**Background**

Pilots who fly by live video in goggles (FPV) want to cover long distances, film the trip and come home on one battery. Many don't want to build their own craft. We want to sell them a ready-built long-range quadcopter with 7-inch propellers. They bring the battery and the action camera.

**Goals**

- Fly for at least 20 minutes on the battery described below, carrying the action camera.
- Give a total thrust of at least three times the take-off weight.
- Let the nose camera be set by hand from level to at least 30 degrees up.
- Let the owner change a broken arm in the field with hand tools, without removing the electronics.
- Keep the control link (915 MHz), the video link (5.8 GHz) and satellite reception free of screening by the craft.

**Constraints**

- Volume: 500 a year.
- Size: within 470 x 470 mm in plan, propellers turning.
- Mass: at most 800 g without battery and action camera.
- Battery: six cells in series, 21.6 V nominal, 25.2 V full, 8 Ah, up to 850 g, with an XT60 connector rated at 60 A. It comes as a flat block of 128 x 72 x 43 mm or a short one of 85 x 72 x 64 mm. Both should fit.
- Action camera: 180 g, with the usual two-lug foot (3 mm lugs, 3 mm apart) and an M5 cross screw.
- Nose camera: 20 mm wide, with M2 threads in its sides.
- Video transmitter: 30.5 x 32.5 x 14.5 mm, M1.6 threads on a 25.5 mm square, 9 W of heat.
- Use: dry weather, from grass and gravel, with dust and occasional hard landings.
- Cost: aim for 700 dollars to build, without battery and action camera.

# The design

**What it has to lift**

At the brief's limits the craft takes off at 0.80 + 0.85 + 0.18 = 1.83 kg, or 18 N. Each rotor carries 4.5 N in hover and needs 13.5 N for the thrust target. A 7-inch disc has 0.0248 m², so hover takes about 39 W of ideal power per rotor. At 55% propeller and 80% electrical efficiency that is some 355 W in all, or 16.4 A at 21.6 V. Twenty minutes then use 5.5 of the 8 Ah. The endurance target therefore needs most of the pack, and the frame must carry its full 850 g.

**Where the rotors and the pack go**

The 470 mm limit allows a motor spacing of up to 292 mm. I take 240 mm, on a 340 mm diagonal. The discs sweep 418 mm square and leave 62 mm between them, enough for a body 43 mm wide. At 292 mm the free arm would grow from 114 to about 150 mm and bend 2.3 times as far.

One plate with all four arms in it would be simple, but one bent arm would scrap it. I use four separate arms, clamped between a lower plate and a clamp plate by three M3 screws each. The arm's root is open around the board screw, so it comes out from below with the boards in place. One arm serves all four corners, with every other one turned over, which also serves the cost.

Inside the body, the flat pack would push the decks more than 43 mm apart. It rides on top instead, on two 3 mm rubber pads under two straps, and the decks stay 23 mm apart on eight standoffs.

**An arm that is stiff and light**

I size the arm for 20 N at the motor. A solid 15 x 6 mm section has I = 270 mm⁴. In carbon laminate at about 50 GPa, EI is 13.5 N m² at 0.14 g/mm. Solid aluminium is stiffer but weighs 0.25 g/mm. I choose 7075-T6 pocketed to 1.2 mm walls and a 0.8 mm floor, closed by a bonded 0.8 mm skin. I = 270 - 12.6 x 4.4³/12 = 181 mm⁴, so EI is 12.8 N m² at about 0.10 g/mm. That nearly matches carbon's stiffness with about a third less mass along the shank.

The tip rises 20 x 114³/(3 x 12.8 x 10⁶) = 0.77 mm, plus the give of the root. Stress at the clamp's edge is 20 x 114/60 = 38 MPa. The arm yields at about 500 x 60/114 = 260 N. Carbon would bear more, so a hard crash bends this arm, and it is made to be changed.

The clamp plate and both decks are 6061-T6, soft enough for broaching nuts, and pocketed to 0.8 mm where nothing bears on them. Arms and plates are routed, which needs no tooling at this volume; the skins are laser-cut.

**Motors**

A gearbox would add mass and wear, so each propeller sits directly on an outrunner's shaft. At 1,300 rpm/V the motor gives 0.0073 N m/A. I estimate 18 N at 20,000 rpm, still to be tested. The required 13.5 N then comes at 17,300 rpm and takes about 0.20 N m. The motor is rated at 0.15 N m continuous and 0.3 N m peak, so full climbs are short bursts, while hover needs only about 0.07 N m.

The stator is 28 mm across and 7 mm high, with twelve teeth facing fourteen magnets over a 0.25 mm gap. The steel ring behind the magnets has a 1.25 mm wall. Half a pole's flux, 1.1 T x 5 x 7/2 = 19 µWb, crosses 13.1 mm² there, or 1.5 T, below saturation. Two 5 x 11 x 5 mm bearings sit in the hollow 7075 column. The shaft is titanium grade 5, three times as strong as grade 2. In grade 2 the propeller's lock nut would load the drilled tip close to yield, and if the tip snaps, the propeller flies off. A snap ring under the lower bearing holds each rotor, since right-handed screws would rely on thread locker on all four. The ring is 7.3 mm across and turns in the arm's 8 mm hole, which leaves it no room to slip off.

Propellers are moulded in polycarbonate, one mould per hand, because a thin twisted blade has to repeat closely to stay in balance.

**Current, heat and radio**

At rated torque each winding takes 20 A at 62% duty, so four motors draw 50 A through the 60 A plug. A four-in-one speed controller with 40 V transistors suits the 25.2 V pack. It sits lowest on silicone grommets, with the flight controller above it. There is no fuse, since a blown one would drop the craft. The flight controller caps the current at 60 A instead.

Three 18 AWG wires run from each motor through a PVC cover along the arm. The 12 AWG battery leads are tied to horns on the tail, so a pull on the plug doesn't reach the solder.

The video transmitter stands 2 mm above vents in the lower deck, between louvred side panels. In moving air it rises about 9 W/(50 W/m²K x 0.0038 m²) = 47 K. On the ground it must idle at low power.

Aluminium screens radio. Both video antennas, the 915 MHz dipole and the satellite receiver therefore stand outside the frame, on the tail block. The satellite receiver's tray has two long legs joined by a web, so that its antenna looks over either pack.

**Shells and feet**

Nine shell shapes at 500 craft a year don't repay nine moulds, several with slides, so they are sintered in PA12. Those on the standoffs grip by crush ribs, 4.92 mm across on a 5 mm post. The feet are one shape, 2,000 a year, and must be soft, so they are moulded in TPU.

**Putting it together**

Nuts are pressed into the lower plate and the board screws put through it. Arms, clamp plate and standoffs follow, then motors, feet, wires and boards. Video unit, nose, side panels and tail drop in from above, and the top plate closes the body. Camera mount, pads, straps and antennas come next, and propellers last. To change an arm, the owner takes out twelve screws under the clamp plate, four under the motor and one in the foot, and peels the wire cover off the arm. A new motor needs a soldering iron.

**Check against the brief**

- Plan size: met, 418 mm square.
- Mass: budgeted at 615 g. The made pieces may bring it near 700 g, still under 800 g; to be weighed.
- Thrust: missed within the plug's 60 A, at about 54 x (60/85)^(2/3) = 43 N. Without that limit, to be tested: the estimate is 72 N against 18 N.
- Endurance: to be tested.
- Short battery: met, though the straps overhang its ends by about 1 mm each. Flat battery: it fits as drawn, by about 1 mm. That depends on how the soft leads lie, so it is to be tried with a pack, and the leads moved aft if they touch. The block is 128 mm long and reaches under the satellite receiver's tray, with about 129 mm between the raised part of the camera mount and the battery leads. A tray at the pack's own height would leave about 126 mm.
- Battery voltage: met, at 25.2 V against the capacitor's 35 V, the lowest rating on that rail; braking spikes are to be measured. Plug current: met, since the flight controller caps it at the rated 60 A. Rated torque takes 50 A. Uncapped, thrust of three times the weight would draw an estimated 85 A, and a full-throttle punch 140 A for a second or two. Would the buyer allow a 90 A plug instead, with the cap at 90 A? The 85 A must be measured first, since it comes close to that.
- Action camera: to be tested. The mount has three prongs with 3.2 mm gaps and an M5 screw. Its middle prong is 3 - 0.2 = 2.8 mm thick, since a 3 mm one would have no play between lugs 3 mm apart. The camera's body must also clear the flat battery, which starts about 13 mm behind the screw. A body that reaches further back needs the prongs moved forward or raised, so the buyer must give its size.
- Nose camera: fit met; tilt met, 0 to 35 degrees.
- Video transmitter: fit met; its temperature is to be tested.
- Arm change: met.
- Radio: to be tested. The antennas are clear of the frame. The middle of the satellite antenna stands about 10 mm above the top of the short battery. With the tray 36 mm lower, that pack would stand 26 mm above the antenna and hide part of the sky ahead of it.
- Grass and gravel: missed. The dipole's lugs hang 3.8 mm above the ground, so the feet must be taller. How much is to be worked out from landings on both, along with how far a taller foot bends in a hard one.
- Hard landings: to be tested by drops on one foot, which bends its arm for good at about 500 x 60/132 = 227 N.
- Dust: to be tested, since the bearings have shields only.
- Cost: not costed; parts, motors and assembly are to be priced against the 700 dollars. One arm and one foot for all corners, routed plates and printed shells serve it.

Some weak spots stay open. I estimate the arms' sideways resonance near 160 Hz, close to the hover speed of about 10,000 rpm (167 Hz), so balanced propellers aren't enough. The arm needs a wider shank or thicker side walls, by an amount to be worked out from the measured resonance. The pack's middle lies 27 to 29 mm aft of centre, so the rear motors work harder. The satellite receiver's tray stands 69 mm above the tail block on slim legs, and its sway is to be tested. The speed controller's temperature needs a first flight to confirm it.

**Before release**

The model that follows doesn't yet have the taller feet or the stiffer arms. Its release waits for them and for the buyer's answers on the plug and the action camera's size.

design.py (build123d, millimetres) builds the pieces and their assembly, and ends with product, the parts list, where each made piece names the folder of its shop programs. Its other words: bodies: what moves as one, the first standing still; joins: how the copies of a body hold; joints: a tree, each at 0 in the pose drawn; holds_by: the pair that keeps a setting, or hand, or load; flexible: thin and springy; stops: copies that meet at the end of a range; cables: drawn only; order: each copy with the way it comes from, and how far; show: about six seconds of the product at work; in_place: wound, tied or threaded where it sits; carries: the load of its use; yearly: how many are made in a year; spec: the ratings, loads, sizes and flows of such a product; drives: what moves each axis; tools: tool points with their payload; balances: it walks, flies, swims or balances. Part 1 of 3:

FILE: design.py
"""7 inch long-range FPV quadcopter. The nose points to -y, the craft's left is +x, the feet stand on z = 0."""
import functools
import itertools
import math

from build123d import *


UP = (Align.CENTER, Align.CENTER, Align.MIN)
DOWN = (Align.CENTER, Align.CENTER, Align.MAX)

# ---- Frame
MOTOR_REACH = 170  # 340 diagonal, true X
ARM_ANGLES = (-45, -135, 135, 45)  # front left, front right, rear right, rear left
ARM_W, ARM_T = 15, 6
CLAMP_T, LOWER_T, TOP_T, CAMERA_PLATE_T = 3, 3, 2, 2
ARM_Z = 10  # underside of the arms
DECK_GAP = 23
LOWER_Z = ARM_Z + ARM_T
DECK_Z = LOWER_Z + LOWER_T
TOP_Z = DECK_Z + DECK_GAP
ROOF_Z = TOP_Z + TOP_T
CORNER_R = 1.1  # corners of routed outlines
M3_CLEAR, M2_CLEAR, M16_CLEAR = 3.2, 2.2, 1.8
PRESS_NUT_HOLE, PRESS_NUT_D, PRESS_NUT_H, PRESS_NUT_SHANK = 4.2, 5.6, 1.5, 1.5  # M3 broaching nut
NOSE_POST, MID_POST, TAIL_POST = (18.3, -67.8), (16.2, 31.2), (13, 92.8)
ROOT_NUTS = ((35.3, 35.3), (23.2, 9.2))
STANDOFF_D, STANDOFF_THREAD = 5, 9
STACK_PITCH, STACK_HEAD_HOLE = 30.5, 6.4  # 30.5 x 30.5 M3 board pattern
BAY_Y, VIDEO_PITCH, SMALL_PITCH = 61, 25.5, 20  # rear bay: 25.5 and 20 mm video patterns
# The edge that arm, clamp plate and lower plate share, in the rear left quarter
SHOULDER = ((29, 13), (36.5, 20.5), (36.5, 25.9))
CROTCH = (25.4, 36)
ARM_ROOT = ((14, 36), (6.5, 25.5), (0.05, 19), (0.05, 8), (8, 0.05), (18.5, 0.05), (23.5, 5), (29, 5))  # roots butt on each other
ARM_PAD = ((-16.5, ARM_W / 2), (-9, 12), (-3, 13.5), (6, 13.5), (12, 12), (26.5, 4))  # from the motor's axis
CLAMP_EDGE = (*SHOULDER, (45.6, 35), (45.6, 40), (43.6, 42), (31.4, 42), CROTCH, (14, 36), (7.5, 28.5), (4, 27))
DECK_WING = (*SHOULDER, (44.9, 34.3), (34.3, 44.9), CROTCH, (21.5, 36))
DECK_NOSE = ((5, -63.5), (9.5, -69.5), (11.5, -72.5), (18, -72.5), (21.7, -69), (21.7, -62.5), (18.3, -59), (18.3, -51), (19.3, -49), (19.3, -38))
DECK_TAIL = ((19.6, 38), (19.3, 49), (18, 52), (18, 70), (19.3, 73), (19.3, 85), (17.2, 88), (17.2, 96.5))
LOWER_NOTCH = ((10, 96.5), (5.5, 92.5))
NOSE_VENT = ((4.6, -50.5), (7.2, -50), (7.2, -47), (5.2, -44.5), (5.2, -41.5), (7, -39.3), (7, -35), (4.6, -32.8), (2.3, -34.8), (2.3, -46.8))
BAY_VENT = ((2.3, 46.8), (4.3, 46.8), (6.8, 50), (6.8, 67.5), (4.5, 70.3), (2.3, 67.5))
TOP_NOSE = ((5, -60), (10.5, -64.5), (13.5, -71), (18.5, -72), (21.7, -69), (21.7, -64), (18.5, -61), (18.5, -41), (20.3, -38))
STRAP_SEAT = 19  # half the top plate's width in the two notches for the straps
TOP_WAIST = ((20.3, -18), (STRAP_SEAT, -16), (STRAP_SEAT, 6), (20.3, 8), (20.3, 35))
TOP_TAIL = ((19.7, 38), (19.7, 49.5), (STRAP_SEAT, 51.5), (STRAP_SEAT, 73.5), (19.7, 75.5), (19.7, 84.5), *DECK_TAIL[-2:])
TOP_NOTCH = ((7, 96.5), (7, 86), (4.5, 83))  # way up for the battery lead
TOP_WINDOWS_Y, TOP_DIAMOND_Y, TOP_TIE_HOLE = (-4, 66), 46, (8, 29)
TAB_X, TAB_Y, TAB_L = 12.5, -54.8, 12
TAB_PLAY, TAB_NIP = 0.05, 0.04  # play of a tab in its slot; each deck is drawn down by so much on a camera plate's shoulder
SKIN_T, ARM_WALL, PLATE_RIM, RIB_W, POCKET_R = 0.8, 1.2, 2, 1.6, 1.6  # floors, walls and corners of the pockets in arms and plates
SCREW_BOSS_D, NUT_BOSS_D, VIDEO_BOSS_D = 6, 8.8, 4.5  # full thickness wherever a screw clamps
PEG_D, SKIN_PLAY = 5, 0.1  # two pegs locate an arm's skin, which stays a little inside every edge
TAB_LAND_W, TAB_LAND_L, WINDOW_LAND_W, WINDOW_LAND_L = 6.5, 16, 12.5, 3  # lands round the tabs' slots and the top plate's windows
BUZZER_LAND_W, TAPE_LAND_D = 3.4, 11  # where buzzer holder and capacitor stick to the deck

# ---- Motor: 2807, 1300 KV, 12 teeth, 14 poles; heights from the top of the arm
MOTOR_PCD, MOTOR_RELIEF = 19, 8  # four M3 on a 19 circle
BASE_D, BASE_T, BASE_SCALLOP_R, BASE_SCALLOP_AT = 24.6, 3.5, 5, 13.2
STATOR_SEAT_D, STATOR_Z, COLUMN_D, COLUMN_TOP, COLUMN_BORE = 15.5, 6.5, 13.47, 15, 9.8
BEARING_BORE, BEARING_D, BEARING_W, BEARING_RING = 5, 11, 5, 6.9  # 685ZZ
BEARING_SEAT_D = BEARING_D - 0.01  # N7
BEARING_ZS = (1, COLUMN_TOP - BEARING_W)
STATOR_D, STATOR_BORE, YOKE_D, TEETH, TOOTH_W, SHOE_T, SLOT_GAP = 28, 13.5, 16.6, 12, 2.2, 0.9, 1.6
LAMINATION_T, LAMINATIONS = 0.35, 20
STATOR_H = LAMINATION_T * LAMINATIONS
STATOR_FLAT, COAT_T = 6.4, 0.2  # the flat lines up the sheets, clocks the leads and takes the torque; epoxy between steel and wire
COIL_R, COIL_W, COIL_HEAD = (8.6, 12.5), (4.5, 6.4), 1.6
BELL_D, RING_BORE, RING_Z, RING_H = 33.8, 31.3, 5.5, 10.5  # the ring's wall carries the magnets' flux below the steel's knee
POLES, MAGNET_W, MAGNET_Z, MAGNET_H, AIR_GAP, GLUE_LINE = 14, 5, STATOR_Z, STATOR_H, 0.25, 0.02
RIM_Z = RING_Z + RING_H
RIM_TOP, RIM_BORE, WEB_Z = 17, 29.4, 15.5
SPIGOT_D, SPIGOT_Z = RING_BORE + 0.04, MAGNET_Z + MAGNET_H  # pressed into the ring
COMB_H, POCKET_W = 1.5, MAGNET_W + 0.1  # the spigot ends in teeth that space the magnets
COMB_Z = SPIGOT_Z - COMB_H
HUB_D, HUB_BORE, HUB_Z, HUB_ROOT_Z, SEAT_Z, WEB_R = 12, 6, 16.5, 19, 20.5, 7
SPOKES, SPOKE_W, SPOKE_SLOT, WINDOW_R, WINDOW_CORNER = 6, 3.6, 1.6, (7, 14.4), 0.8  # twin spokes
JOURNAL_D, FLANGE_D, SHAFT_SEAT_D, SHAFT_TOP = BEARING_BORE, 7.8, 6.03, 35.5  # journal and seat are ground
SLIP_D, SLIP_TOP = BEARING_BORE - 0.01, BEARING_ZS[1] - 0.5  # below the upper bearing the journal is a slip fit, on which the lower one floats
SHOULDER_D, FLANGE_Z = 6.8, 15.4  # the shoulder touches the inner ring only
SHAFT_HOLLOW, THREAD_Z = 6, 25  # M5 x 0.8 propeller thread
COLLAR_D, COLLAR_BORE, COLLAR_T, O_RING_CORD, O_RING_GAP = 7, 5.05, 1, 1, 0.8  # the collar rests on the snap ring; the O-ring preloads the bearings
SNAP_D, SNAP_BORE, SNAP_MOUTH, SNAP_T, SNAP_GROOVE = 7.3, 3.2, 2.7, 0.6, 0.64  # turns inside the arm's relief, which keeps it on
COLLAR_Z = BEARING_ZS[0] - O_RING_GAP - COLLAR_T
SNAP_Z = COLLAR_Z - SNAP_T
SHAFT_Z = SNAP_Z - 1.2

# ---- Propeller: 7 x 3.5 inch, three blades
PROP_HUB_D, PROP_HUB_H, PROP_BORE, PROP_DRAFT, BLADES = 13, 7, 5.1, 1, 3
PROP_EDGE, PROP_BLEND = 0.5, 1  # trailing edge; radius from root to hub
PROP_NOSE, PROP_TAIL = 0.8, 2  # lengths of the round nose, and of the taper to the trailing edge
PROP_WALL = 1.15
PROP_STATIONS = (1, 0.94, 0.86, 0.75, 0.62, 0.48, 0.35, 0.23, 0.13, 0.06, 0.015, 0)  # parts of the chord, from the nose
PROP_CAMBER, PROP_CREST = 0.04, 0.35  # as parts of the chord: camber, and the place where the section is thickest
# radius, trailing edge, leading edge, height of mid-chord, rise across the chord, thickness
BLADE = ((3.5, -3.6, 3.6, 3.3, 1.8, 3.7), (9, -4.2, 4.8, 3.2, 3.2, 3.4), (14, -5.5, 6.3, 3.1, 4.8, 2.9), (21, -7.3, 8.4, 2.8, 6.2, 2.4),
         (30, -8.1, 9.5, 2.6, 6.7, 2), (40, -8, 9.6, 2.7, 5.7, 1.85), (50, -7.5, 9.2, 2.8, 4.6, 1.7), (60, -7, 8.4, 2.9, 3.6, 1.55),
         (70, -6.3, 7.2, 3, 2.7, 1.4), (79, -5.5, 5.6, 3.1, 2, 1.3), (85, -4.9, 4, 3.1, 1.5, 1.25), (88.8, -4.4, 0, 3, 0.7, 1.2))
PROP_ANGLES = (-26, -29, 24, 29)
PROP_NUT_H = 6

# ---- Foot and wire cover, along the arm
FOOT_SCREW, FOOT_WALL, FOOT_DRAFT = 22, 2, 1.5
FOOT_PLAN = ((8.5, 12.5), (11, 15), (14, 14.6), (20, 11.3), (24, 8.6), (28.6, 5.6))
FOOT_BACK = ((8.5, 4), (10.5, 6), (10.5, 9))  # clears the motor screws
FOOT_SOLE = ((0, ((14.5, 2), (18, 10.3), (20.5, 9.3), (22.5, 2))), (5, ((12.5, 3), (16.5, 12.2), (22, 9.2), (27.6, 5))), (8, ((11, 3.5), (15.5, 13.4), (23, 9), (28.3, 5.5))))
FOOT_COUNTERBORE, FOOT_BEVEL, FOOT_FACET = 6.2, 0.9, (7.4, 6.4, 0.2)
COVER_FROM, COVER_L, COVER_W, COVER_H, COVER_BEVEL, COVER_WALL = 62, 76, 10.5, 4.8, 1.1, 1
SHRINK_FROM, SHRINK_L, SHRINK_WALL = 140, 13, 0.6  # sleeve on the motor's leads

# ---- Body shells; heights from the deck
SLEEVE_BORE, SLEEVE_FLUTE, SLEEVE_D = 5.3, 2.4, 7.8
CRUSH_RIB, CRUSH = 1, 0.08  # ribs in sleeves and pockets: their width, and how much tighter they are than what they grip
CHEEK_PLAN = ((10.6, -66.05), (10.6, -70), (12.5, -72.5), (18, -72.5), (21.6, -69), (21.6, -63), (19.5, -61.5), (13.55, -61.5), (13.55, -66.05))  # keyed on the camera plate's edge
PANEL_PLAN = ((18.3, -61.3), (18.3, -41), (19.3, -39.5), (19.3, -37), (20.3, -35.5), (20.3, 35.5), (19.5, 38), (19.3, 49), (18, 52), (18, 70), (19.3, 73),
              (19.3, 85), (18, 87), (16.4, 87), (16.4, 38), (18.8, 28), (18.8, -28), (16.4, -38), (16.4, -61.3))
HOOD_FOOT = (*SHOULDER, (40.3, 29.7), (29.7, 40.3), CROTCH, (19, 36))
HOOD = ((0, HOOD_FOOT), (5, HOOD_FOOT),
        (7.5, ((27.8, 13.5), (34.8, 21), (34.8, 27), (38.5, 30.8), (30.8, 38.5), (26.5, 34.2), (19, 34.2))),
        (13, ((22.5, 13.5), (28, 19.5), (28, 23), (29, 24.5), (24.5, 29), (23, 28.5), (19, 28.5))))
ROOM_FOOT = ((27.6, 13.6), (35.1, 21.1), (35.1, 26.5), (37.6, 29.2), (29.2, 37.6), (26, 34.6), (15, 34.6))
HOOD_ROOM = ((-1, ROOM_FOOT), (4.6, ROOM_FOOT),
             (6.7, ((26.6, 14), (33.5, 21.5), (33.5, 27), (35.8, 29.5), (29.5, 35.8), (26.5, 32.9), (15, 32.9))),
             (11.6, ((21.8, 14), (27.3, 20), (27.3, 23), (28, 24.2), (24.2, 28), (23, 27.6), (15, 27.6))))
HOOD_MOUTH = ((5.9, -1), (5.9, 4), (4.2, 5.7))
HOOD_SPINE, SPINE_W = ((34, 6), (34, 13.4), (38, 13.4), (49, 8), (49, 6)), 10  # along the arm
USB_WINDOW_W, USB_WINDOW_Z = 20, (6.5, 18)
GROOVE_W, GROOVE_DEEP, GILL_PITCH, GILL_DEEP = 2.2, 0.7, 3.4, 0.5
FRONT_FIELD, LOUVRE_FIELD = ((-59, 5.5), (-42, 5.5), (-42, 21.5), (-59, 21.5)), ((52.5, 2), (68.5, 2), (68.5, 18.5), (52.5, 18.5))
GILL_FIELD, GILL_CENTRE = ((17, 14), (29, 14), (34.3, 9), (34.3, 21), (17, 21)), (35, 21.5)
PILLAR_YS, BIND_HOLE = (44, 80.5), (66.5, 12)
STRAP_YS, STRAP_W, STRAP_T, STRAP_TAPE_W, STRAP_TAPE_T = (-5, 62.5), 20, 1.8, 10, 0.5
STRAP_RUN, STRAP_KINK, STRAP_KNEE, STRAP_BEND, STRAP_TURN = STRAP_SEAT - 0.05, 45, (25.8, 2.3), 6.2, 156  # the empty loop: under the top plate, up past its edges, round to the buckle
BUCKLE_X, BUCKLE_Z, BUCKLE_H, BUCKLE_WIRE = -37, 6, 7.6, 1.6  # from the underside of the top plate
PAD_YS, PAD_T = (-4, 62), 3  # higher than the screw heads and the camera mount's base, which must not touch the pack
PAD_EDGE = ((17, 17), (14, 21), (8.5, 21), (6, 17), (5.5, 11.5))
PAD_WINDOW = ((7.5, 5), (4, 8.3))

# ---- Nose camera and action camera mount
CAMERA_Y, CAMERA_Z, CAMERA_TILT, CAMERA_TILT_MAX = -58, 30.5, 15, 35
CAMERA_W, CAMERA_L, CAMERA_H, CAMERA_LOCK, LENS_D, LENS_HOOD_D, LENS_OUT = 20, 11, 19, 5.5, 13, 20, 15.5  # 20 mm camera, M2 sides
SPACER_T, WAVE_WASHER_T = TAB_X - CAMERA_PLATE_T / 2 - CAMERA_W / 2, 0.5
MOUNT_T, MOUNT_SEAT, MOUNT_COUNTERBORE, PRONG_Y, PRONG_Z, PRONG_R = 2.5, 1, 6.1, -50.6, 14.5, 7.5
PRONG_MID, PRONG_GAP, PRONG_W, M5_CLEAR, M5_FLATS, NUT_POCKET = 2.8, 3.2, 19, 5.3, 8, 4  # action camera three-prong fitting, M5

# ---- Tail, antennas, GPS
TAIL_PLAN = ((15, 87.3), (17.2, 89), (17.2, 96), (16, 98), (16, 112), (13.5, 116.5), (7, 117), (5.2, 115.5), (3.5, 117))
TAIL_ROOM = ((9.2, 86), (9.2, 96.5), (11, 97.5), (14.4, 97.5), (14.4, 112), (12.5, 114.8))
TAIL_STEP_Y, TAIL_TOP, TAIL_BOTTOM, TAIL_FLOOR, TAIL_ROOF = 96.8, 46, 17.4, 24, 3.5
SMA_AT, SMA_RISE, SMA_SPLAY, SMA_WALL = (11.8, 112.5, 38.6), 48, 50, 2.2
SMA_D, SMA_HOLE, SMA_AF, SMA_NUT_T, SMA_THREAD = 6.35, 6.6, 8, 1.8, 10  # SMA, 1/4-36
ANTENNA_FROM, ANTENNA_L, ANTENNA_CAP_D, ANTENNA_CAP_L, ANTENNA_STEM = 5.5, 150, 12.8, 13.5, 3.6
LUG_X, LUG_T = 13, 5
LUG_SIDE = ((97, 17.5), (106.5, 14.3), (108.5, 10), (117.5, 3.8), (124, 4), (127.5, 7), (127.5, 10), (123, 13.5), (111, 20), (97, 20))
DIPOLE_Y, DIPOLE_Z, DIPOLE_SPAN, DIPOLE_HUB_D = 122, 8.5, 154, 4.5  # 915 MHz half wave
RECEIVER_W, RECEIVER_L, RECEIVER_T, RECEIVER_Y, RECEIVER_Z = 12.5, 21, 3.2, 104.5, 19.3
POST_Y, POST_SCREW_Z, POST_PITCH, POST_GAP, POST_T, POST_W = 105.5, 51.6, 4.3, 7, 3.5, 9
GPS_AT, GPS_TILT = (0, 103.6, 115), 18  # middle of the tray's floor; the antenna looks over the taller pack
GPS_W, GPS_BOARD_T, GPS_PATCH_T, TRAY_WALL, TRAY_BEVEL, TRAY_RIM = 25, 2, 4, 1.4, 1.3, 1.1
GPS_LEAD_Y, GPS_SLOT_W, GPS_BARB = -9, 2.4, 0.4  # the lead's slot, ahead of the legs; the catch at the tray's mouth
PLUG_AT, PLUG_LEAN, PLUG_RAKE, PLUG_CAP = (-19.8, 103, 70), -31, -10, 10  # XT60

# ---- Boards and what lies between the decks
BOARD_T, BOARD_HOLE, GROMMET_H, GROMMET_D, NUT_H = 1.6, 4, 6.6, 6, 2.4
ESC_W, ESC_FRONT, ESC_REAR, FC_W, BOARD_CORNER = 45, -20.5, 23.5, 36.6, 3
PHASE_X, PHASE_YS, BATTERY_PAD, CAPACITOR_PAD = 20.7, (10, 6, 2), (8, 20.4), (2.5, 21.3)
PHASE_HOLE, BATTERY_HOLE, CAPACITOR_HOLE = 1.7, 2.8, 1  # for 18 AWG, 12 AWG and the capacitor's leads
VIDEO_SOCKET_X, GPS_SOCKET_X, RECEIVER_PADS, BUZZER_PADS, WIRE_PADS_IN, WIRE_HOLE = -4.5, 5.5, (0.3, 2.1, 3.9, 5.7), (7.4, 9.2), 1.5, 0.7
GROMMET_Z = DECK_Z + PRESS_NUT_H
ESC_Z = GROMMET_Z + (GROMMET_H - BOARD_T) / 2
FC_Z = ESC_Z + GROMMET_H
CAPACITOR_D, CAPACITOR_L, CAPACITOR_Y, CAPACITOR_LEAD = 12.5, 16, 25.5, 0.8  # its vent has 3 mm of room behind it
TAPE_W, TAPE_T = 10, 1
CAPACITOR_Z = DECK_Z + TAPE_T + CAPACITOR_D / 2
BATTERY_LEAD_D, MOTOR_WIRE_D = 4, 2.3  # 12 and 18 AWG, silicone
WIRE_PITCH, WIRE_Z = MOTOR_WIRE_D + 0.05, LOWER_Z + COVER_WALL + MOTOR_WIRE_D / 2 + 0.05  # a motor's three wires lie side by side
TIE_Y, TIE_W, TIE_T, TIE_Z = 80.5, 2.5, 1, 38.1  # each battery lead is tied to a horn of the tail
HORN_X, HORN_W, HORN_H, HORN_HEAD = TAIL_ROOM[0][0], 3.5, BATTERY_LEAD_D, 1.4
TIE_X = HORN_X - BATTERY_LEAD_D / 2
VIDEO_W, VIDEO_L, VIDEO_H, VIDEO_LIFT = 30.5, 32.5, 14.5, 2  # lifted off the deck's vents
VIDEO_Z = DECK_Z + VIDEO_LIFT
BUZZER_Y, BUZZER_D, BUZZER_H, BUZZER_FLOOR = -41, 9, 5.5, 2.7


def both_sides(half):
    """An outline from its +x half."""
    return [*half, *((-x, y) for x, y in reversed(half))]


def both_ends(half):
    """An outline from its +y half."""
    return [*half, *((x, -y) for x, y in reversed(half))]


def pair(x, y):
    return [(x, y), (-x, y)]


def four(x, y):
    """The four places of a centred pattern, in the order of the arms."""
    return [(x, -y), (-x, -y), (-x, y), (x, y)]


def on_arm(x, y):
    """A place of the rear left quarter, along and across its arm."""
    return (x + y) / math.sqrt(2), (y - x) / math.sqrt(2)


def rounded(points, radius=CORNER_R):
    with BuildSketch() as shape:
        Polygon(*points, align=None)
        fillet(shape.vertices(), radius)
    return shape.sketch


POSTS = [*pair(*NOSE_POST), *four(*MID_POST), *pair(*TAIL_POST)]
NUT_PLACES = [place for nut in ROOT_NUTS for place in four(*nut)]
STACK_PLACES = four(STACK_PITCH / 2, STACK_PITCH / 2)
ARM_EDGE = [*(on_arm(*p) for p in (CROTCH, *ARM_ROOT, *SHOULDER)), *reversed(both_ends([(MOTOR_REACH + u, v) for u, v in ARM_PAD]))]
ARM_SCREWS = [*(on_arm(*p) for p in (MID_POST, *ROOT_NUTS)), *((MOTOR_REACH + x, y) for x, y in four(*[MOTOR_PCD / 2 / math.sqrt(2)] * 2))]
ARM_NOTCH, FOOT_THREAD = on_arm(*STACK_PLACES[3]), (MOTOR_REACH + FOOT_SCREW, 0)
ARM_PEGS = (on_arm(*ROOT_NUTS[0]), FOOT_THREAD)
LOWER_EDGE = both_sides((*DECK_NOSE, *((x, -y) for x, y in reversed(DECK_WING)), *DECK_WING, *DECK_TAIL, *LOWER_NOTCH))
TOP_EDGE = both_sides((*TOP_NOSE, *TOP_WAIST, *TOP_TAIL, *TOP_NOTCH))


# ---------------------------------------------------------------- Frame

def pockets(edge, rim, bosses, ribs):
    """The plan of the pockets inside an outline; bosses (places, diameter) and ribs (from, to, width) stay."""
    with BuildSketch() as core:
        Polygon(*edge, align=None)
        offset(amount=-rim - POCKET_R)
        for places, d in bosses:
            with Locations(*places):
                Circle(d / 2 + POCKET_R, mode=Mode.SUBTRACT)
        for start, end, width in ribs:
            SlotCenterPoint((Vector(start) + Vector(end)) / 2, end, width + 2 * POCKET_R, mode=Mode.SUBTRACT)
    with BuildSketch() as plan:  # grown back, with round corners
        for face in core.faces():
            if face.area > POCKET_R**2:
                offset(face, POCKET_R, mode=Mode.ADD)
    return plan.sketch


def rib_along(x, y, length, width):
    """A rib that runs fore and aft about its middle."""
    return (x, y - length / 2), (x, y + length / 2), width


SPINE = ((0, NOSE_POST[1]), (0, TAIL_POST[1]), RIB_W)
TAB_LANDS = [rib_along(x, y, TAB_LAND_L, TAB_LAND_W) for x, y in pair(TAB_X, TAB_Y)]


def arm_plan():
    with BuildSketch() as plan:
        Polygon(*ARM_EDGE, align=None)
        # open round the stack screw, so that an arm comes out without the boards
        SlotCenterPoint((0, 0), ARM_NOTCH, STACK_HEAD_HOLE, mode=Mode.SUBTRACT)
        fillet([v for v in plan.vertices() if abs(v.X - ARM_NOTCH[0]) > 0.01], CORNER_R)
        with Locations(*ARM_SCREWS):
            Circle(M3_CLEAR / 2, mode=Mode.SUBTRACT)
        with Locations((MOTOR_REACH, 0)):
            Circle(MOTOR_RELIEF / 2, mode=Mode.SUBTRACT)
        with Locations(FOOT_THREAD):
            Circle(1.5, mode=Mode.SUBTRACT)  # M3 for the foot
    return plan.sketch


def arm_pockets():
    bosses = [((*ARM_SCREWS, FOOT_THREAD), SCREW_BOSS_D), ([(MOTOR_REACH, 0)], MOTOR_RELIEF + 2 * ARM_WALL)]
    ribs = [((0, 0), ARM_NOTCH, STACK_HEAD_HOLE + 2 * ARM_WALL), (ARM_NOTCH, on_arm(*ROOT_NUTS[1]), RIB_W), rib_along(*ARM_PEGS[0], ARM_W, SCREW_BOSS_D)]
    return pockets(ARM_EDGE, ARM_WALL, bosses, ribs)


def make_arm():
    """A tray, which the bonded skin closes to a box."""
    plan, hollow, seam = arm_plan(), arm_pockets(), Plane.XY.offset(ARM_T - SKIN_T)
    with BuildPart() as arm:
        extrude(plan, amount=ARM_T, dir=(0, 0, 1))
        with BuildSketch(seam):
            add(plan)
            with Locations(*ARM_PEGS):
                Circle(PEG_D / 2, mode=Mode.SUBTRACT)
        extrude(amount=SKIN_T, dir=(0, 0, 1), mode=Mode.SUBTRACT)
        extrude(seam * hollow, amount=ARM_T - 2 * SKIN_T, dir=(0, 0, -1), mode=Mode.SUBTRACT)
    return arm.part


def make_arm_skin():
    plan = arm_plan()
    with BuildPart() as skin:
        with BuildSketch():
            add(plan)
            with Locations(*ARM_PEGS):
                Circle(PEG_D / 2, mode=Mode.SUBTRACT)
            offset(amount=-SKIN_PLAY)
        extrude(amount=SKIN_T, dir=(0, 0, 1))
    return skin.part


def clamp_pockets():
    """One under each arm's root, which drains through the stack screw's hole"""
    bosses = [(four(*ROOT_NUTS[0]), NUT_BOSS_D), ((*four(*ROOT_NUTS[1]), *four(*MID_POST)), SCREW_BOSS_D)]
    return pockets(both_ends(both_sides(CLAMP_EDGE)), PLATE_RIM, bosses, [SPINE, (*pair(SHOULDER[0][0], 0), RIB_W)])


def make_clamp_plate():
    hollow = clamp_pockets()
    with BuildPart() as plate:
        with BuildSketch():
            add(rounded(both_ends(both_sides(CLAMP_EDGE))))
            with Locations(*NUT_PLACES, *four(*MID_POST)):
                Circle(M3_CLEAR / 2, mode=Mode.SUBTRACT)
            with Locations(*STACK_PLACES):
                Circle(STACK_HEAD_HOLE / 2, mode=Mode.SUBTRACT)
        extrude(amount=CLAMP_T)
        extrude(Plane.XY.offset(SKIN_T) * hollow, amount=CLAMP_T, dir=(0, 0, 1), mode=Mode.SUBTRACT)
    return plate.part


def tab_slots():
    width, length = CAMERA_PLATE_T + 2 * TAB_PLAY, TAB_L + TAB_PLAY
    with BuildSketch() as slots:
        with Locations(*pair(TAB_X, TAB_Y)):
            Rectangle(width, length)
            with GridLocations(1, length - 2 * CORNER_R, 1, 2):  # reliefs, so that the tab's ends bear on flats
                SlotCenterToCenter(width, 2 * CORNER_R)
    return slots.sketch


def lower_pockets():
    """Inside the body, either side of a spine; they drain through the vents"""
    bosses = [(POSTS, SCREW_BOSS_D), ((*NUT_PLACES, *STACK_PLACES), NUT_BOSS_D), ([(0, CAPACITOR_Y + CAPACITOR_L / 2)], TAPE_LAND_D)]
    for pitch, d in ((STACK_PITCH, SCREW_BOSS_D), (VIDEO_PITCH, VIDEO_BOSS_D), (SMALL_PITCH, VIDEO_BOSS_D)):
        bosses.append(([(x, BAY_Y + y) for x, y in four(pitch / 2, pitch / 2)], d))
    roots = [(post, rim, SCREW_BOSS_D) for post, rim in zip(four(*MID_POST), four(*DECK_TAIL[0]))]  # nose and tail hang from the middle posts
    return pockets(LOWER_EDGE, PLATE_RIM, bosses, [SPINE, *TAB_LANDS, *roots, rib_along(0, BUZZER_Y, BUZZER_D, BUZZER_LAND_W)])


def make_lower_plate():
    hollow = lower_pockets()
    with BuildPart() as plate:
        with BuildSketch():
            add(rounded(LOWER_EDGE))
            for vent in (NOSE_VENT, BAY_VENT):
                for side in (1, -1):
                    add(rounded([(side * x, y) for x, y in vent]), mode=Mode.SUBTRACT)
            add(tab_slots(), mode=Mode.SUBTRACT)
            with Locations(*POSTS):
                Circle(M3_CLEAR / 2, mode=Mode.SUBTRACT)
            with Locations(*NUT_PLACES, *STACK_PLACES):
                Circle(PRESS_NUT_HOLE / 2, mode=Mode.SUBTRACT)
            for pitch, hole in ((STACK_PITCH, M3_CLEAR), (VIDEO_PITCH, M16_CLEAR), (SMALL_PITCH, M2_CLEAR)):
                with Locations((0, BAY_Y)), GridLocations(pitch, pitch, 2, 2):
                    Circle(hole / 2, mode=Mode.SUBTRACT)
        extrude(amount=LOWER_T)
        extrude(Plane.XY.offset(SKIN_T) * hollow, amount=LOWER_T, dir=(0, 0, 1), mode=Mode.SUBTRACT)
    return plate.part


def top_pockets():
    """In the underside, either side of a spine"""
    windows = [rib_along(0, y, WINDOW_LAND_L, WINDOW_LAND_W) for y in (*TOP_WINDOWS_Y, TOP_DIAMOND_Y)]
    ties = [(hole, post, RIB_W) for hole, post in zip(pair(*TOP_TIE_HOLE), pair(*MID_POST))]
    return pockets(TOP_EDGE, PLATE_RIM, [((*POSTS, *pair(*TOP_TIE_HOLE)), SCREW_BOSS_D)], [SPINE, *TAB_LANDS, *windows, *ties, (*pair(*TOP_TIE_HOLE), RIB_W)])


def make_top_plate():
    hollow = top_pockets()
    with BuildPart() as plate:
        with BuildSketch():
            add(rounded(TOP_EDGE))
            for y in TOP_WINDOWS_Y:
                add(rounded([(0, y - 6), (4, y - 3.5), (4, y + 3.5), (0, y + 6), (-4, y + 3.5), (-4, y - 3.5)]), mode=Mode.SUBTRACT)
            add(rounded([(0, TOP_DIAMOND_Y - 6.5), *both_sides(((5.5, TOP_DIAMOND_Y), (4, TOP_DIAMOND_Y + 4.5)))]), mode=Mode.SUBTRACT)
            add(tab_slots(), mode=Mode.SUBTRACT)
            with Locations(*POSTS):
                Circle(M3_CLEAR / 2, mode=Mode.SUBTRACT)
            with Locations(*pair(*TOP_TIE_HOLE)):
                Circle(2.1, mode=Mode.SUBTRACT)
        extrude(amount=TOP_T)
        extrude(hollow, amount=TOP_T - SKIN_T, dir=(0, 0, 1), mode=Mode.SUBTRACT)
    return plate.part


def make_camera_plate():
    """Lies flat: x runs aft from the camera's pivot, y is up."""
    low, high, tab = DECK_Z - TAB_NIP - CAMERA_Z, TOP_Z + TAB_NIP - CAMERA_Z, TAB_Y - CAMERA_Y
    with BuildPart() as plate:
        with BuildSketch():
            Polygon((-8, low), (15, low), (15, low + 4), (12.5, high - 4), (12.5, high), (-6, high), (-8, 5), align=None)
            for y, t, way in ((low, LOWER_T - TAB_NIP, -1), (high, TOP_T - TAB_NIP, 1)):
                with Locations((tab, y + way * t / 2)):
                    Rectangle(TAB_L, t)
                with Locations((tab - TAB_L / 2 - CORNER_R, y), (tab + TAB_L / 2 + CORNER_R, y)):
                    Circle(CORNER_R, mode=Mode.SUBTRACT)  # reliefs, so that the shoulders seat
            add(rounded([(3, -7.5), (11, -7.5), (8.5, 4), (6, 1)]), mode=Mode.SUBTRACT)
            Circle(M2_CLEAR / 2, mode=Mode.SUBTRACT)
            with BuildLine(mode=Mode.PRIVATE) as swing:  # the lock screw's slot ends the tilt
                CenterArc((0, 0), CAMERA_LOCK, 89 - CAMERA_TILT_MAX + 2, CAMERA_TILT_MAX - 2)
            SlotArc(swing.wire(), M2_CLEAR, mode=Mode.SUBTRACT)
        extrude(amount=CAMERA_PLATE_T)
    return plate.part


def make_standoff():
    with BuildPart() as post:
        Cylinder(STANDOFF_D / 2, DECK_GAP, align=UP)
        chamfer(post.edges().filter_by(GeomType.CIRCLE), 0.3)
        Cylinder(1.25, DECK_GAP, align=UP, mode=Mode.SUBTRACT)
        with Locations((0, 0, 0), (0, 0, DECK_GAP - STANDOFF_THREAD)):
            Cylinder(1.5, STANDOFF_THREAD, align=UP, mode=Mode.SUBTRACT)  # M3 at both ends
    return post.part


def make_wire_cover():
    with BuildPart() as cover:
        with BuildSketch(Plane.YZ) as section:
            Polygon(*both_sides(((COVER_W / 2, 0), (COVER_W / 2, COVER_H - COVER_BEVEL), (COVER_W / 2 - COVER_BEVEL, COVER_H))), align=None)
            offset(amount=-COVER_WALL, kind=Kind.INTERSECTION, mode=Mode.SUBTRACT)
        extrude(amount=COVER_L)
    return cover.part


def make_lead_sleeve():
    with BuildPart() as sleeve:
        with BuildSketch(Plane.YZ):
            SlotCenterToCenter(2 * WIRE_PITCH, WIRE_PITCH + 2 * SHRINK_WALL)
            SlotCenterToCenter(2 * WIRE_PITCH, WIRE_PITCH, mode=Mode.SUBTRACT)
        extrude(amount=SHRINK_L)
    return sleeve.part


def foot_pocket(mouth):
    """The room for the arm's tip from x = mouth on, drafted 0.6 degrees for the mould's slide."""
    (u0, v0), (u1, v1) = ARM_PAD[-2:]
    with BuildPart() as pocket:
        for u, v in ((mouth, v0 + 0.26 * (u0 - mouth)), (u0, v0), (u1, v1)):
            with BuildSketch(Plane.YZ.offset(u)):
                with Locations((0, ARM_Z + ARM_T / 2)):
                    Rectangle(2 * v, ARM_T + 2 * (FOOT_SCREW - u) * math.tan(math.radians(0.6)))
        loft(ruled=True)
    return pocket.part


def make_foot():
    """x runs outward from the motor's axis."""
    sleeve_z, top = ARM_Z - FOOT_WALL, LOWER_Z + FOOT_WALL
    with BuildPart() as foot:
        with BuildSketch(Plane.XY.offset(sleeve_z)):
            Polygon(*reversed(both_ends((*FOOT_BACK, *FOOT_PLAN))), align=None)
        extrude(amount=top - sleeve_z, taper=FOOT_DRAFT)
        chamfer(foot.edges().group_by(Axis.Z)[-1], FOOT_BEVEL)
        for z, half in FOOT_SOLE:
            with BuildSketch(Plane.XY.offset(z)):
                Polygon(*both_ends(half), align=None)
        loft(ruled=True)
        add(foot_pocket(FOOT_BACK[0][0] - 1), mode=Mode.SUBTRACT)
        with BuildSketch(Plane.XY.offset(ARM_Z + ARM_T / 2)):  # the top wall clears the motor's base
            Circle(BASE_D / 2 + 0.3)
        extrude(amount=ARM_T, taper=-FOOT_DRAFT, mode=Mode.SUBTRACT)
        with BuildSketch(Plane(foot.faces().sort_by(Axis.X)[-1].center(), (0, 1, 0), (1, 0, math.tan(math.radians(FOOT_DRAFT))))):  # sunk facet on the tip
            Rectangle(*FOOT_FACET[:2])
        extrude(amount=-FOOT_FACET[2], taper=60, mode=Mode.SUBTRACT)
        with Locations((FOOT_SCREW, 0, 0)):
            Cone(FOOT_COUNTERBORE / 2 + 0.15, FOOT_COUNTERBORE / 2, sleeve_z, align=UP, mode=Mode.SUBTRACT)
            Cylinder(M3_CLEAR / 2, top, align=UP, mode=Mode.SUBTRACT)
    return foot.part


# ---------------------------------------------------------------- Motor

def make_motor_base():
    with BuildPart() as base:
        with BuildSketch():
            Circle(BASE_D / 2)
            with PolarLocations(BASE_SCALLOP_AT, 4):
                Circle(BASE_SCALLOP_R, mode=Mode.SUBTRACT)  # ways for air and leads between the lugs
            with PolarLocations(MOTOR_PCD / 2, 4, 45):
                Circle(1.5, mode=Mode.SUBTRACT)  # M3
        extrude(amount=BASE_T)
        Cylinder(STATOR_SEAT_D / 2, STATOR_Z, align=UP)
        Cylinder(COLUMN_D / 2, COLUMN_TOP, align=UP)
        Cylinder(COLUMN_BORE / 2, COLUMN_TOP, align=UP, mode=Mode.SUBTRACT)
        Cylinder(BEARING_SEAT_D / 2, BEARING_ZS[0] + BEARING_W, align=UP, mode=Mode.SUBTRACT)
        with Locations((0, 0, BEARING_ZS[1])):
            Cylinder(BEARING_SEAT_D / 2, BEARING_W, align=UP, mode=Mode.SUBTRACT)
        rims = base.edges().filter_by(GeomType.CIRCLE)
        chamfer([e for e in rims if abs(e.arc_center.Z - COLUMN_TOP) < 0.01 or e.arc_center.Z < 0.01 and abs(e.radius - BEARING_SEAT_D / 2) < 0.01], 0.3)
        with Locations((GLUE_LINE - STATOR_FLAT, 0, STATOR_Z)):
            Box(1, COLUMN_D, COLUMN_TOP, align=(Align.MAX, Align.CENTER, Align.MIN), mode=Mode.SUBTRACT)
    return base.part


def stator_slot():
    """One winding slot, between the teeth at 0 and 30 degrees, open through the rim."""
    pitch = 360 / TEETH
    with BuildSketch() as slot:
        Circle(STATOR_D / 2 - SHOE_T)
        Circle(YOKE_D / 2, mode=Mode.SUBTRACT)
        Polygon((0, 0), (STATOR_D, 0), tuple(Vector(STATOR_D, 0).rotate(Axis.Z, pitch))[:2], align=None, mode=Mode.INTERSECT)
        with PolarLocations(STATOR_D / 4, 2, 0, pitch, endpoint=True):
            Rectangle(STATOR_D / 2, TOOTH_W, mode=Mode.SUBTRACT)
        fillet(slot.vertices(), 0.3)
        with PolarLocations(STATOR_D / 2 - SHOE_T / 2, 1, pitch / 2):
            Rectangle(2 * SHOE_T, SLOT_GAP)
    return slot.sketch

def stator_plan():
    slot = stator_slot()
    with BuildSketch() as plan:
        Circle(STATOR_D / 2)
        Circle(STATOR_BORE / 2, mode=Mode.SUBTRACT)
        with Locations((-STATOR_FLAT, 0)):
            Rectangle(1, STATOR_BORE / 2, align=(Align.MAX, Align.CENTER))
        with PolarLocations(0, TEETH):
            add(slot, mode=Mode.SUBTRACT)
    return plan.sketch


def make_stator_lamination():
    plan = stator_plan()
    with BuildPart() as lamination:
        extrude(plan, amount=LAMINATION_T, dir=(0, 0, 1))
    return lamination.part


def make_stator_coat():
    """Covers the slots and both ends of the stack; the pole faces, the bore and the seat are masked."""
    plan = stator_plan()
    with BuildPart() as coat:
        with BuildSketch(Plane.XY.offset(-COAT_T)):
            add(plan)
            offset(amount=COAT_T, kind=Kind.INTERSECTION)
            Circle(STATOR_D / 2, mode=Mode.INTERSECT)
            Circle(STATOR_SEAT_D / 2 + 0.1, mode=Mode.SUBTRACT)
        extrude(amount=STATOR_H + 2 * COAT_T)
        extrude(plan, amount=STATOR_H, dir=(0, 0, 1), mode=Mode.SUBTRACT)
    return coat.part


def make_stator_winding():
    with BuildPart() as coil:
        for r, w in zip(COIL_R, COIL_W):
            with BuildSketch(Plane.YZ.offset(r)):
                RectangleRounded(w, STATOR_H + 2 * COIL_HEAD, 1.5)
        loft()
        Box(STATOR_D, TOOTH_W + 2 * COAT_T, STATOR_H + 2 * COAT_T, mode=Mode.SUBTRACT)
    with BuildPart() as winding:
        with BuildSketch(Plane.XY.offset(-COIL_HEAD + 0.2)):  # the wire's run from coil to coil
            Circle(COIL_R[0] + 1.2)
            Circle(COIL_R[0] + 0.4, mode=Mode.SUBTRACT)
        extrude(amount=0.7)
        with Locations((0, 0, STATOR_H / 2)), PolarLocations(0, TEETH):
            add(coil.part)
    return winding.part


def make_flux_ring():
    with BuildPart() as ring:
        Cylinder(BELL_D / 2, RING_H, align=UP)
        Cylinder(RING_BORE / 2, RING_H, align=UP, mode=Mode.SUBTRACT)
        chamfer(ring.edges().filter_by(GeomType.CIRCLE), 0.2)
    return ring.part


def make_magnet():
    with BuildPart() as magnet:
        with BuildSketch():
            Circle(RING_BORE / 2 - GLUE_LINE)
            Circle(STATOR_D / 2 + AIR_GAP, mode=Mode.SUBTRACT)
            Rectangle(BELL_D, MAGNET_W, align=(Align.MIN, Align.CENTER), mode=Mode.INTERSECT)
        extrude(amount=MAGNET_H)
    return magnet.part


def bell_windows():
    """Six windows, and the slot that splits each spoke in two."""
    with BuildSketch() as windows:
        Circle(WINDOW_R[1])
        Circle(WINDOW_R[0], mode=Mode.SUBTRACT)
        with PolarLocations(BELL_D / 4, SPOKES):
            Rectangle(BELL_D / 2, SPOKE_W, mode=Mode.SUBTRACT)
        fillet(windows.vertices(), WINDOW_CORNER)
        with PolarLocations(sum(WINDOW_R) / 2, SPOKES):
            SlotOverall(WINDOW_R[1] - WINDOW_R[0], SPOKE_SLOT)
    return windows.sketch


CAP_TOP = ((HUB_BORE / 2, SEAT_Z), (HUB_D / 2, SEAT_Z), (HUB_D / 2, HUB_ROOT_Z), (RIM_BORE / 2, RIM_TOP), (BELL_D / 2 - 0.5, RIM_TOP), (BELL_D / 2, RIM_TOP - 0.5))
CAP_SPIGOT = ((BELL_D / 2, RIM_Z), (SPIGOT_D / 2, RIM_Z), (SPIGOT_D / 2, COMB_Z + 0.3), (SPIGOT_D / 2 - 0.3, COMB_Z))
CAP_UNDERSIDE = ((RIM_BORE / 2, COMB_Z), (RIM_BORE / 2, WEB_Z), (WEB_R, HUB_Z), (HUB_BORE / 2 + 0.3, HUB_Z), (HUB_BORE / 2, HUB_Z + 0.3))


def make_bell_cap():
    windows = bell_windows()
    with BuildPart() as cap:
        with BuildSketch(Plane.XZ):
            Polygon(*CAP_TOP, *CAP_SPIGOT, *CAP_UNDERSIDE, align=None)
        revolve(axis=Axis.Z)
        extrude(windows, amount=SEAT_Z, dir=(0, 0, 1), mode=Mode.SUBTRACT)
        with Locations((0, 0, COMB_Z)), PolarLocations(RIM_BORE / 2, POLES):
            Box(4, POCKET_W, COMB_H, align=UP, mode=Mode.SUBTRACT)
    return cap.part


SHAFT_JOURNAL = ((SLIP_D / 2 - 0.3, SHAFT_Z), (SLIP_D / 2, SHAFT_Z + 0.3), (SLIP_D / 2, SNAP_Z), (SNAP_BORE / 2, SNAP_Z),
                 (SNAP_BORE / 2, SNAP_Z + SNAP_GROOVE), (SLIP_D / 2, SNAP_Z + SNAP_GROOVE), (SLIP_D / 2, SLIP_TOP), (JOURNAL_D / 2, SLIP_TOP), (JOURNAL_D / 2, COLUMN_TOP),
                 (SHOULDER_D / 2, COLUMN_TOP), (SHOULDER_D / 2, FLANGE_Z), (FLANGE_D / 2, FLANGE_Z))
SHAFT_NOSE = ((FLANGE_D / 2, HUB_Z), (SHAFT_SEAT_D / 2, HUB_Z), (SHAFT_SEAT_D / 2, SEAT_Z - 0.7), (SHAFT_SEAT_D / 2 - 0.2, SEAT_Z - 0.2), (2.5, SEAT_Z - 0.2),
              (2.5, SHAFT_TOP - 0.6), (1.9, SHAFT_TOP))


def make_motor_shaft():
    with BuildPart() as shaft:
        with BuildSketch(Plane.XZ):
            Polygon((0, SHAFT_Z), *SHAFT_JOURNAL, *SHAFT_NOSE, (0, SHAFT_TOP), align=None)
        revolve(axis=Axis.Z)
        with Locations((0, 0, SHAFT_TOP)):
            Cylinder(1.25, SHAFT_HOLLOW, align=DOWN, mode=Mode.SUBTRACT)
    return shaft.part


def make_shaft_collar():
    with BuildPart() as collar:
        Cylinder(COLLAR_D / 2, COLLAR_T, align=UP)
        Cylinder(COLLAR_BORE / 2, COLLAR_T, align=UP, mode=Mode.SUBTRACT)
    return collar.part


def make_snap_ring():
    """Slides into the shaft's groove from +x."""
    with BuildPart() as ring:
        Cylinder(SNAP_D / 2, SNAP_T, align=UP)
        Cylinder(SNAP_BORE / 2, SNAP_T, align=UP, mode=Mode.SUBTRACT)
        Box(SNAP_D, SNAP_MOUTH, SNAP_T, align=(Align.MAX, Align.CENTER, Align.MIN), mode=Mode.SUBTRACT)
    return ring.part


def make_preload_ring():
    with BuildPart() as ring:
        Torus((JOURNAL_D + O_RING_CORD) / 2, O_RING_CORD / 2)
    return ring.part


def make_bearing_ring(bore, outside, shield=0.0):
    with BuildPart() as ring:
        Cylinder(outside / 2, BEARING_W, align=UP)
        Cylinder(bore / 2, BEARING_W, align=UP, mode=Mode.SUBTRACT)
        if shield:
            with Locations((0, 0, 0), (0, 0, BEARING_W - shield)):
                Cylinder(outside / 2 - 0.8, shield, align=UP, mode=Mode.SUBTRACT)
    return ring.part


# ---------------------------------------------------------------- Propeller

def blade_line(row, lift):
    """Points across an aerofoil, with a round nose and a tapered tail, from trailing to leading edge: its back (lift 1), its camber line (0) or its face (-1)."""
    r, trailing, leading, mid, rise, thick = row
    chord, points = leading - trailing, []
    for u in PROP_STATIONS:
        swell = 1 - ((u - PROP_CREST) / (PROP_CREST if u < PROP_CREST else 1 - PROP_CREST)) ** 2
        nose, tail = max(0, 1 - u * chord / PROP_NOSE), max(0, 1 - (1 - u) * chord / PROP_TAIL)
        depth = (PROP_WALL + (thick - PROP_WALL) * swell) * math.sqrt(1 - nose ** 2) - (PROP_WALL - PROP_EDGE) * tail ** 2
        camber = mid + rise * (0.5 - u) + PROP_CAMBER * chord * 4 * u * (1 - u)
        points.append((leading - u * chord, camber + lift * math.hypot(1, rise / chord) * depth / 2))
    return points


@functools.cache
def make_propeller_ccw():
    with BuildPart() as blade:
        for row in BLADE:
            outline = [*blade_line(row, 1), *blade_line(row, -1)[-2::-1]]
            with BuildSketch(Plane.YZ.offset(row[0])):
                with BuildLine():
                    add(Edge.make_spline([Vector(p) for p in outline], parameters=list(range(len(outline)))))
                    Line(outline[-1], outline[0])
                make_face()
        loft()
    lean = PROP_HUB_H / 2 * math.tan(math.radians(PROP_DRAFT))
    hub = PROP_HUB_D / 2
    with BuildPart() as propeller:
        with BuildSketch(Plane.XZ):
            with BuildLine():
                wall = ThreePointArc((hub - 2 * lean, 0), (hub, PROP_HUB_H / 2), (hub - 2 * lean, PROP_HUB_H))
                Polyline(wall @ 1, (0, PROP_HUB_H), (0, 0), wall @ 0)
            make_face()
        revolve(axis=Axis.Z)
        with PolarLocations(0, BLADES, 60):
            add(blade.part)
        fillet([e for e in propeller.edges().filter_by(GeomType.BSPLINE) if math.hypot((e @ 0.5).X, (e @ 0.5).Y) < hub + 0.1 and e.length > 5], PROP_BLEND)
        Cylinder(PROP_BORE / 2, PROP_HUB_H, align=UP, mode=Mode.SUBTRACT)  # for an M5 shaft
    return propeller.part


def make_propeller_cw():
    with BuildPart() as propeller:
        add(make_propeller_ccw())
        mirror(about=Plane.XZ, mode=Mode.REPLACE)
    return propeller.part


# ---------------------------------------------------------------- Shells

@functools.cache
def sleeve_bore():
    """The room for a standoff: six flutes leave six crush ribs, which start behind a lead-in."""
    with BuildPart() as bore:
        Cylinder((STANDOFF_D - CRUSH) / 2, DECK_GAP, align=UP)
        with PolarLocations((SLEEVE_BORE - SLEEVE_FLUTE) / 2, 6, 30):
            Cylinder(SLEEVE_FLUTE / 2, DECK_GAP, align=UP)
        Cone(SLEEVE_BORE / 2 + 0.05, STANDOFF_D / 2 - CRUSH, 1, align=UP)
    return bore.part


@functools.cache
def make_left_cheek():
    with BuildPart() as cheek:
        with BuildSketch():
            Polygon(*CHEEK_PLAN, align=None)
        extrude(amount=DECK_GAP)
        with Locations(NOSE_POST):
            add(sleeve_bore(), mode=Mode.SUBTRACT)
        with BuildSketch(Plane.YZ.offset(10)):  # the rib beside the lens leans back, and is undercut at the deck
            Polygon((-73, 6), (-68, DECK_GAP), (-73, DECK_GAP), align=None)
            Polygon((-73, 0), (-68.5, 0), (-68.5, 2.5), (-73, 5), align=None)
        extrude(amount=3.8, mode=Mode.SUBTRACT)
        with BuildSketch(Plane.XZ.offset(71.8)):  # sunk facet on the front
            Polygon((14.8, 4), (20, 15), (20, 21), (14.8, 21), align=None)
        extrude(amount=2, mode=Mode.SUBTRACT)
    return cheek.part


def make_right_cheek():
    with BuildPart() as cheek:
        add(make_left_cheek())
        mirror(about=Plane.YZ, mode=Mode.REPLACE)
    return cheek.part


def stripes(field, angle, border=0.0):
    """Slanting stripes in a field of a side panel, a border short of its edge."""
    with BuildSketch() as pattern:
        Polygon(*field, align=None)
        if border:
            offset(amount=-border)
        with Locations(Pos((Vector(field[0]) + Vector(field[2])) / 2) * Rot(0, 0, angle)), GridLocations(1, 2 * GROOVE_W, 1, 6):
            Rectangle(80, GROOVE_W, mode=Mode.SUBTRACT)
    return pattern.sketch


def gills():
    """The sunk field over a hood, in which concentric ribs are left standing."""
    with BuildSketch() as ribs:
        with Locations(GILL_CENTRE):
            for k in range(5, 0, -1):
                Circle(k * GILL_PITCH + 1.5)
                Circle(k * GILL_PITCH, mode=Mode.SUBTRACT)
    with BuildSketch() as field:
        Polygon(*GILL_FIELD, align=None)
        add(ribs.sketch, mode=Mode.SUBTRACT)
        mirror(about=Plane.YZ)
    return field.sketch


@functools.cache
def make_left_side_panel():
    ribs, louvres, gill_fields = stripes(FRONT_FIELD, 48, 1), stripes(LOUVRE_FIELD, -45), gills()
    with BuildPart() as panel:
        with BuildSketch():
            Polygon(*PANEL_PLAN, align=None)
        extrude(amount=DECK_GAP)
        with BuildSketch():  # sill under the front field
            Polygon((18, -51), (19.3, -49), (19.3, -39), (18, -39), align=None)
        extrude(amount=4.5)
        for angle in (45, -45):  # a raised spine on each hood
            with BuildSketch(Plane.XZ.rotated((0, 0, angle))):
                Polygon(*HOOD_SPINE, align=None)
            extrude(amount=SPINE_W / 2, both=True)
        for levels, mode in ((HOOD, Mode.ADD), (HOOD_ROOM, Mode.SUBTRACT)):  # hoods over the motor wires
            for z, half in levels:
                with BuildSketch(Plane.XY.offset(z)):
                    Polygon(*both_ends(half), align=None)
            loft(ruled=True, mode=mode)
        for way in (1, -1):
            with BuildSketch(Plane(origin=(29, way * 29, 0), x_dir=(-way, 1, 0), z_dir=(1, way, 0))):
                Polygon(*both_sides(HOOD_MOUTH), align=None)
            extrude(amount=10, mode=Mode.SUBTRACT)
        with Locations(MID_POST, (MID_POST[0], -MID_POST[1])):  # sleeves round the standoffs
            Cylinder(SLEEVE_D / 2, DECK_GAP, align=UP)
            add(sleeve_bore(), mode=Mode.SUBTRACT)
        with BuildSketch(Plane.YZ.offset(15)):
            with Locations((0, sum(USB_WINDOW_Z) / 2)):
                RectangleRounded(USB_WINDOW_W, USB_WINDOW_Z[1] - USB_WINDOW_Z[0], 1.5)
            with Locations(*((y, DECK_GAP) for y in STRAP_YS)):
                Rectangle(STRAP_W + 1, 2 * STRAP_T + 0.2)
            Polygon((-62, 5), (-55.5, 10.5), (-53.2, 15), (-53.2, 18), (-62, 19), align=None)  # a key reaches both camera screws at any tilt
            with Locations(BIND_HOLE):  # a pin reaches the video unit's button
                SlotOverall(2.6, 1.4)
        extrude(amount=15, mode=Mode.SUBTRACT)
        with BuildSketch(Plane.YZ.offset(18.3 - GROOVE_DEEP)):
            Polygon(*FRONT_FIELD, align=None)
            add(ribs, mode=Mode.SUBTRACT)
        extrude(amount=1, mode=Mode.SUBTRACT)
        # The louvres slant through the wall, and scoop air onto the video unit; their slats hide it from above
        extrude(Plane.YZ.offset(18) * louvres, amount=3, dir=(-1, 0.6, 0.6), mode=Mode.SUBTRACT)
        extrude(Plane.YZ.offset(20.3 - GILL_DEEP) * gill_fields, amount=1, dir=(1, 0, 0), mode=Mode.SUBTRACT)
        with BuildSketch(Plane.YZ.offset(19.3 - GROOVE_DEEP)):  # sunk fields of the two pillars, each with a rib and a pip
            with Locations(*((y, 12) for y in PILLAR_YS)):
                Rectangle(5, 17)
                for z, high in ((-2.5, 8), (4.5, 2.5)):
                    with Locations((0, z)):
                        Rectangle(1.6, high, mode=Mode.SUBTRACT)
        extrude(amount=2, mode=Mode.SUBTRACT)
    return panel.part


def make_right_side_panel():
    with BuildPart() as panel:
        add(make_left_side_panel())
        mirror(about=Plane.YZ, mode=Mode.REPLACE)
    return panel.part


def make_camera_mount():
    a, b = PRONG_R, PRONG_R * 0.45
    with BuildPart() as mount:
        with BuildSketch():
            Polygon(*both_sides((*TOP_NOSE, (20.3, -29), (18, -27), (12, -27), (8, -33))), align=None)
            with Locations(*POSTS[:4]):
                Circle(SLEEVE_D / 2)
        extrude(amount=MOUNT_T)
        for z, half in ((MOUNT_T, ((10, -59.8), (15, -59.8), (15, -39), (10, -37.5))), (MOUNT_T + 2.5, ((9, -58), (PRONG_W / 2 + 0.5, -58), (PRONG_W / 2 + 0.5, -41), (9, -39.5)))):
            with BuildSketch(Plane.XY.offset(z)):
                Polygon(*both_sides(half), align=None)
        loft(ruled=True)
        with BuildSketch(Plane.YZ) as prong:
            with Locations((PRONG_Y, PRONG_Z)):
                Polygon((-a - 1.6, MOUNT_T - PRONG_Z), (a + 5, MOUNT_T - PRONG_Z), (a, -4), (a, b), (b, a), (-b, a), (-a, b), (-a, -6), align=None)
            fillet(prong.vertices().filter_by_position(Axis.Y, MOUNT_T + 1, 30), 3)
        extrude(amount=PRONG_W / 2, both=True)
        with Locations(*((x, PRONG_Y, MOUNT_T + 2.5) for x in ((PRONG_MID + PRONG_GAP) / 2, -(PRONG_MID + PRONG_GAP) / 2))):
            Box(PRONG_GAP, 30, 20, align=UP, mode=Mode.SUBTRACT)
        with BuildSketch(Plane.YZ.offset(PRONG_W / 2)):
            with Locations((PRONG_Y, PRONG_Z)):
                RegularPolygon(M5_FLATS / 2 + 0.15, 6, major_radius=False)  # keys the flange nut; the ribs keep it when the screw is out
                with PolarLocations((M5_FLATS - CRUSH + CRUSH_RIB) / 2, 6, 30):
                    Circle(CRUSH_RIB / 2, mode=Mode.SUBTRACT)
        extrude(amount=-NUT_POCKET, mode=Mode.SUBTRACT)
        with Locations((0, PRONG_Y, PRONG_Z)):
            Cylinder(M5_CLEAR / 2, PRONG_W, rotation=(0, 90, 0), mode=Mode.SUBTRACT)
        with Locations(*POSTS[:4]):
            Cylinder(1.7, MOUNT_T, align=UP, mode=Mode.SUBTRACT)
            with Locations((0, 0, MOUNT_SEAT)):
                Cylinder(MOUNT_COUNTERBORE / 2, MOUNT_T, align=UP, mode=Mode.SUBTRACT)
    return mount.part


def make_camera_spacer():
    with BuildPart() as spacer:
        with BuildSketch():
            with Locations((0, CAMERA_LOCK / 2)):
                SlotCenterToCenter(CAMERA_LOCK, 6, rotation=90)
            with Locations((0, 0), (0, CAMERA_LOCK)):
                Circle(M2_CLEAR / 2, mode=Mode.SUBTRACT)
        extrude(amount=SPACER_T)
    return spacer.part


def antenna_seat(side):
    """The face of the tail that an SMA socket stands on; its z is the antenna's way."""
    rise, splay = math.radians(SMA_RISE), math.radians(SMA_SPLAY)
    way = (side * math.cos(rise) * math.sin(splay), math.cos(rise) * math.cos(splay), math.sin(rise))
    return Plane(origin=(side * SMA_AT[0], *SMA_AT[1:]), x_dir=(math.cos(splay), -side * math.sin(splay), 0), z_dir=way)
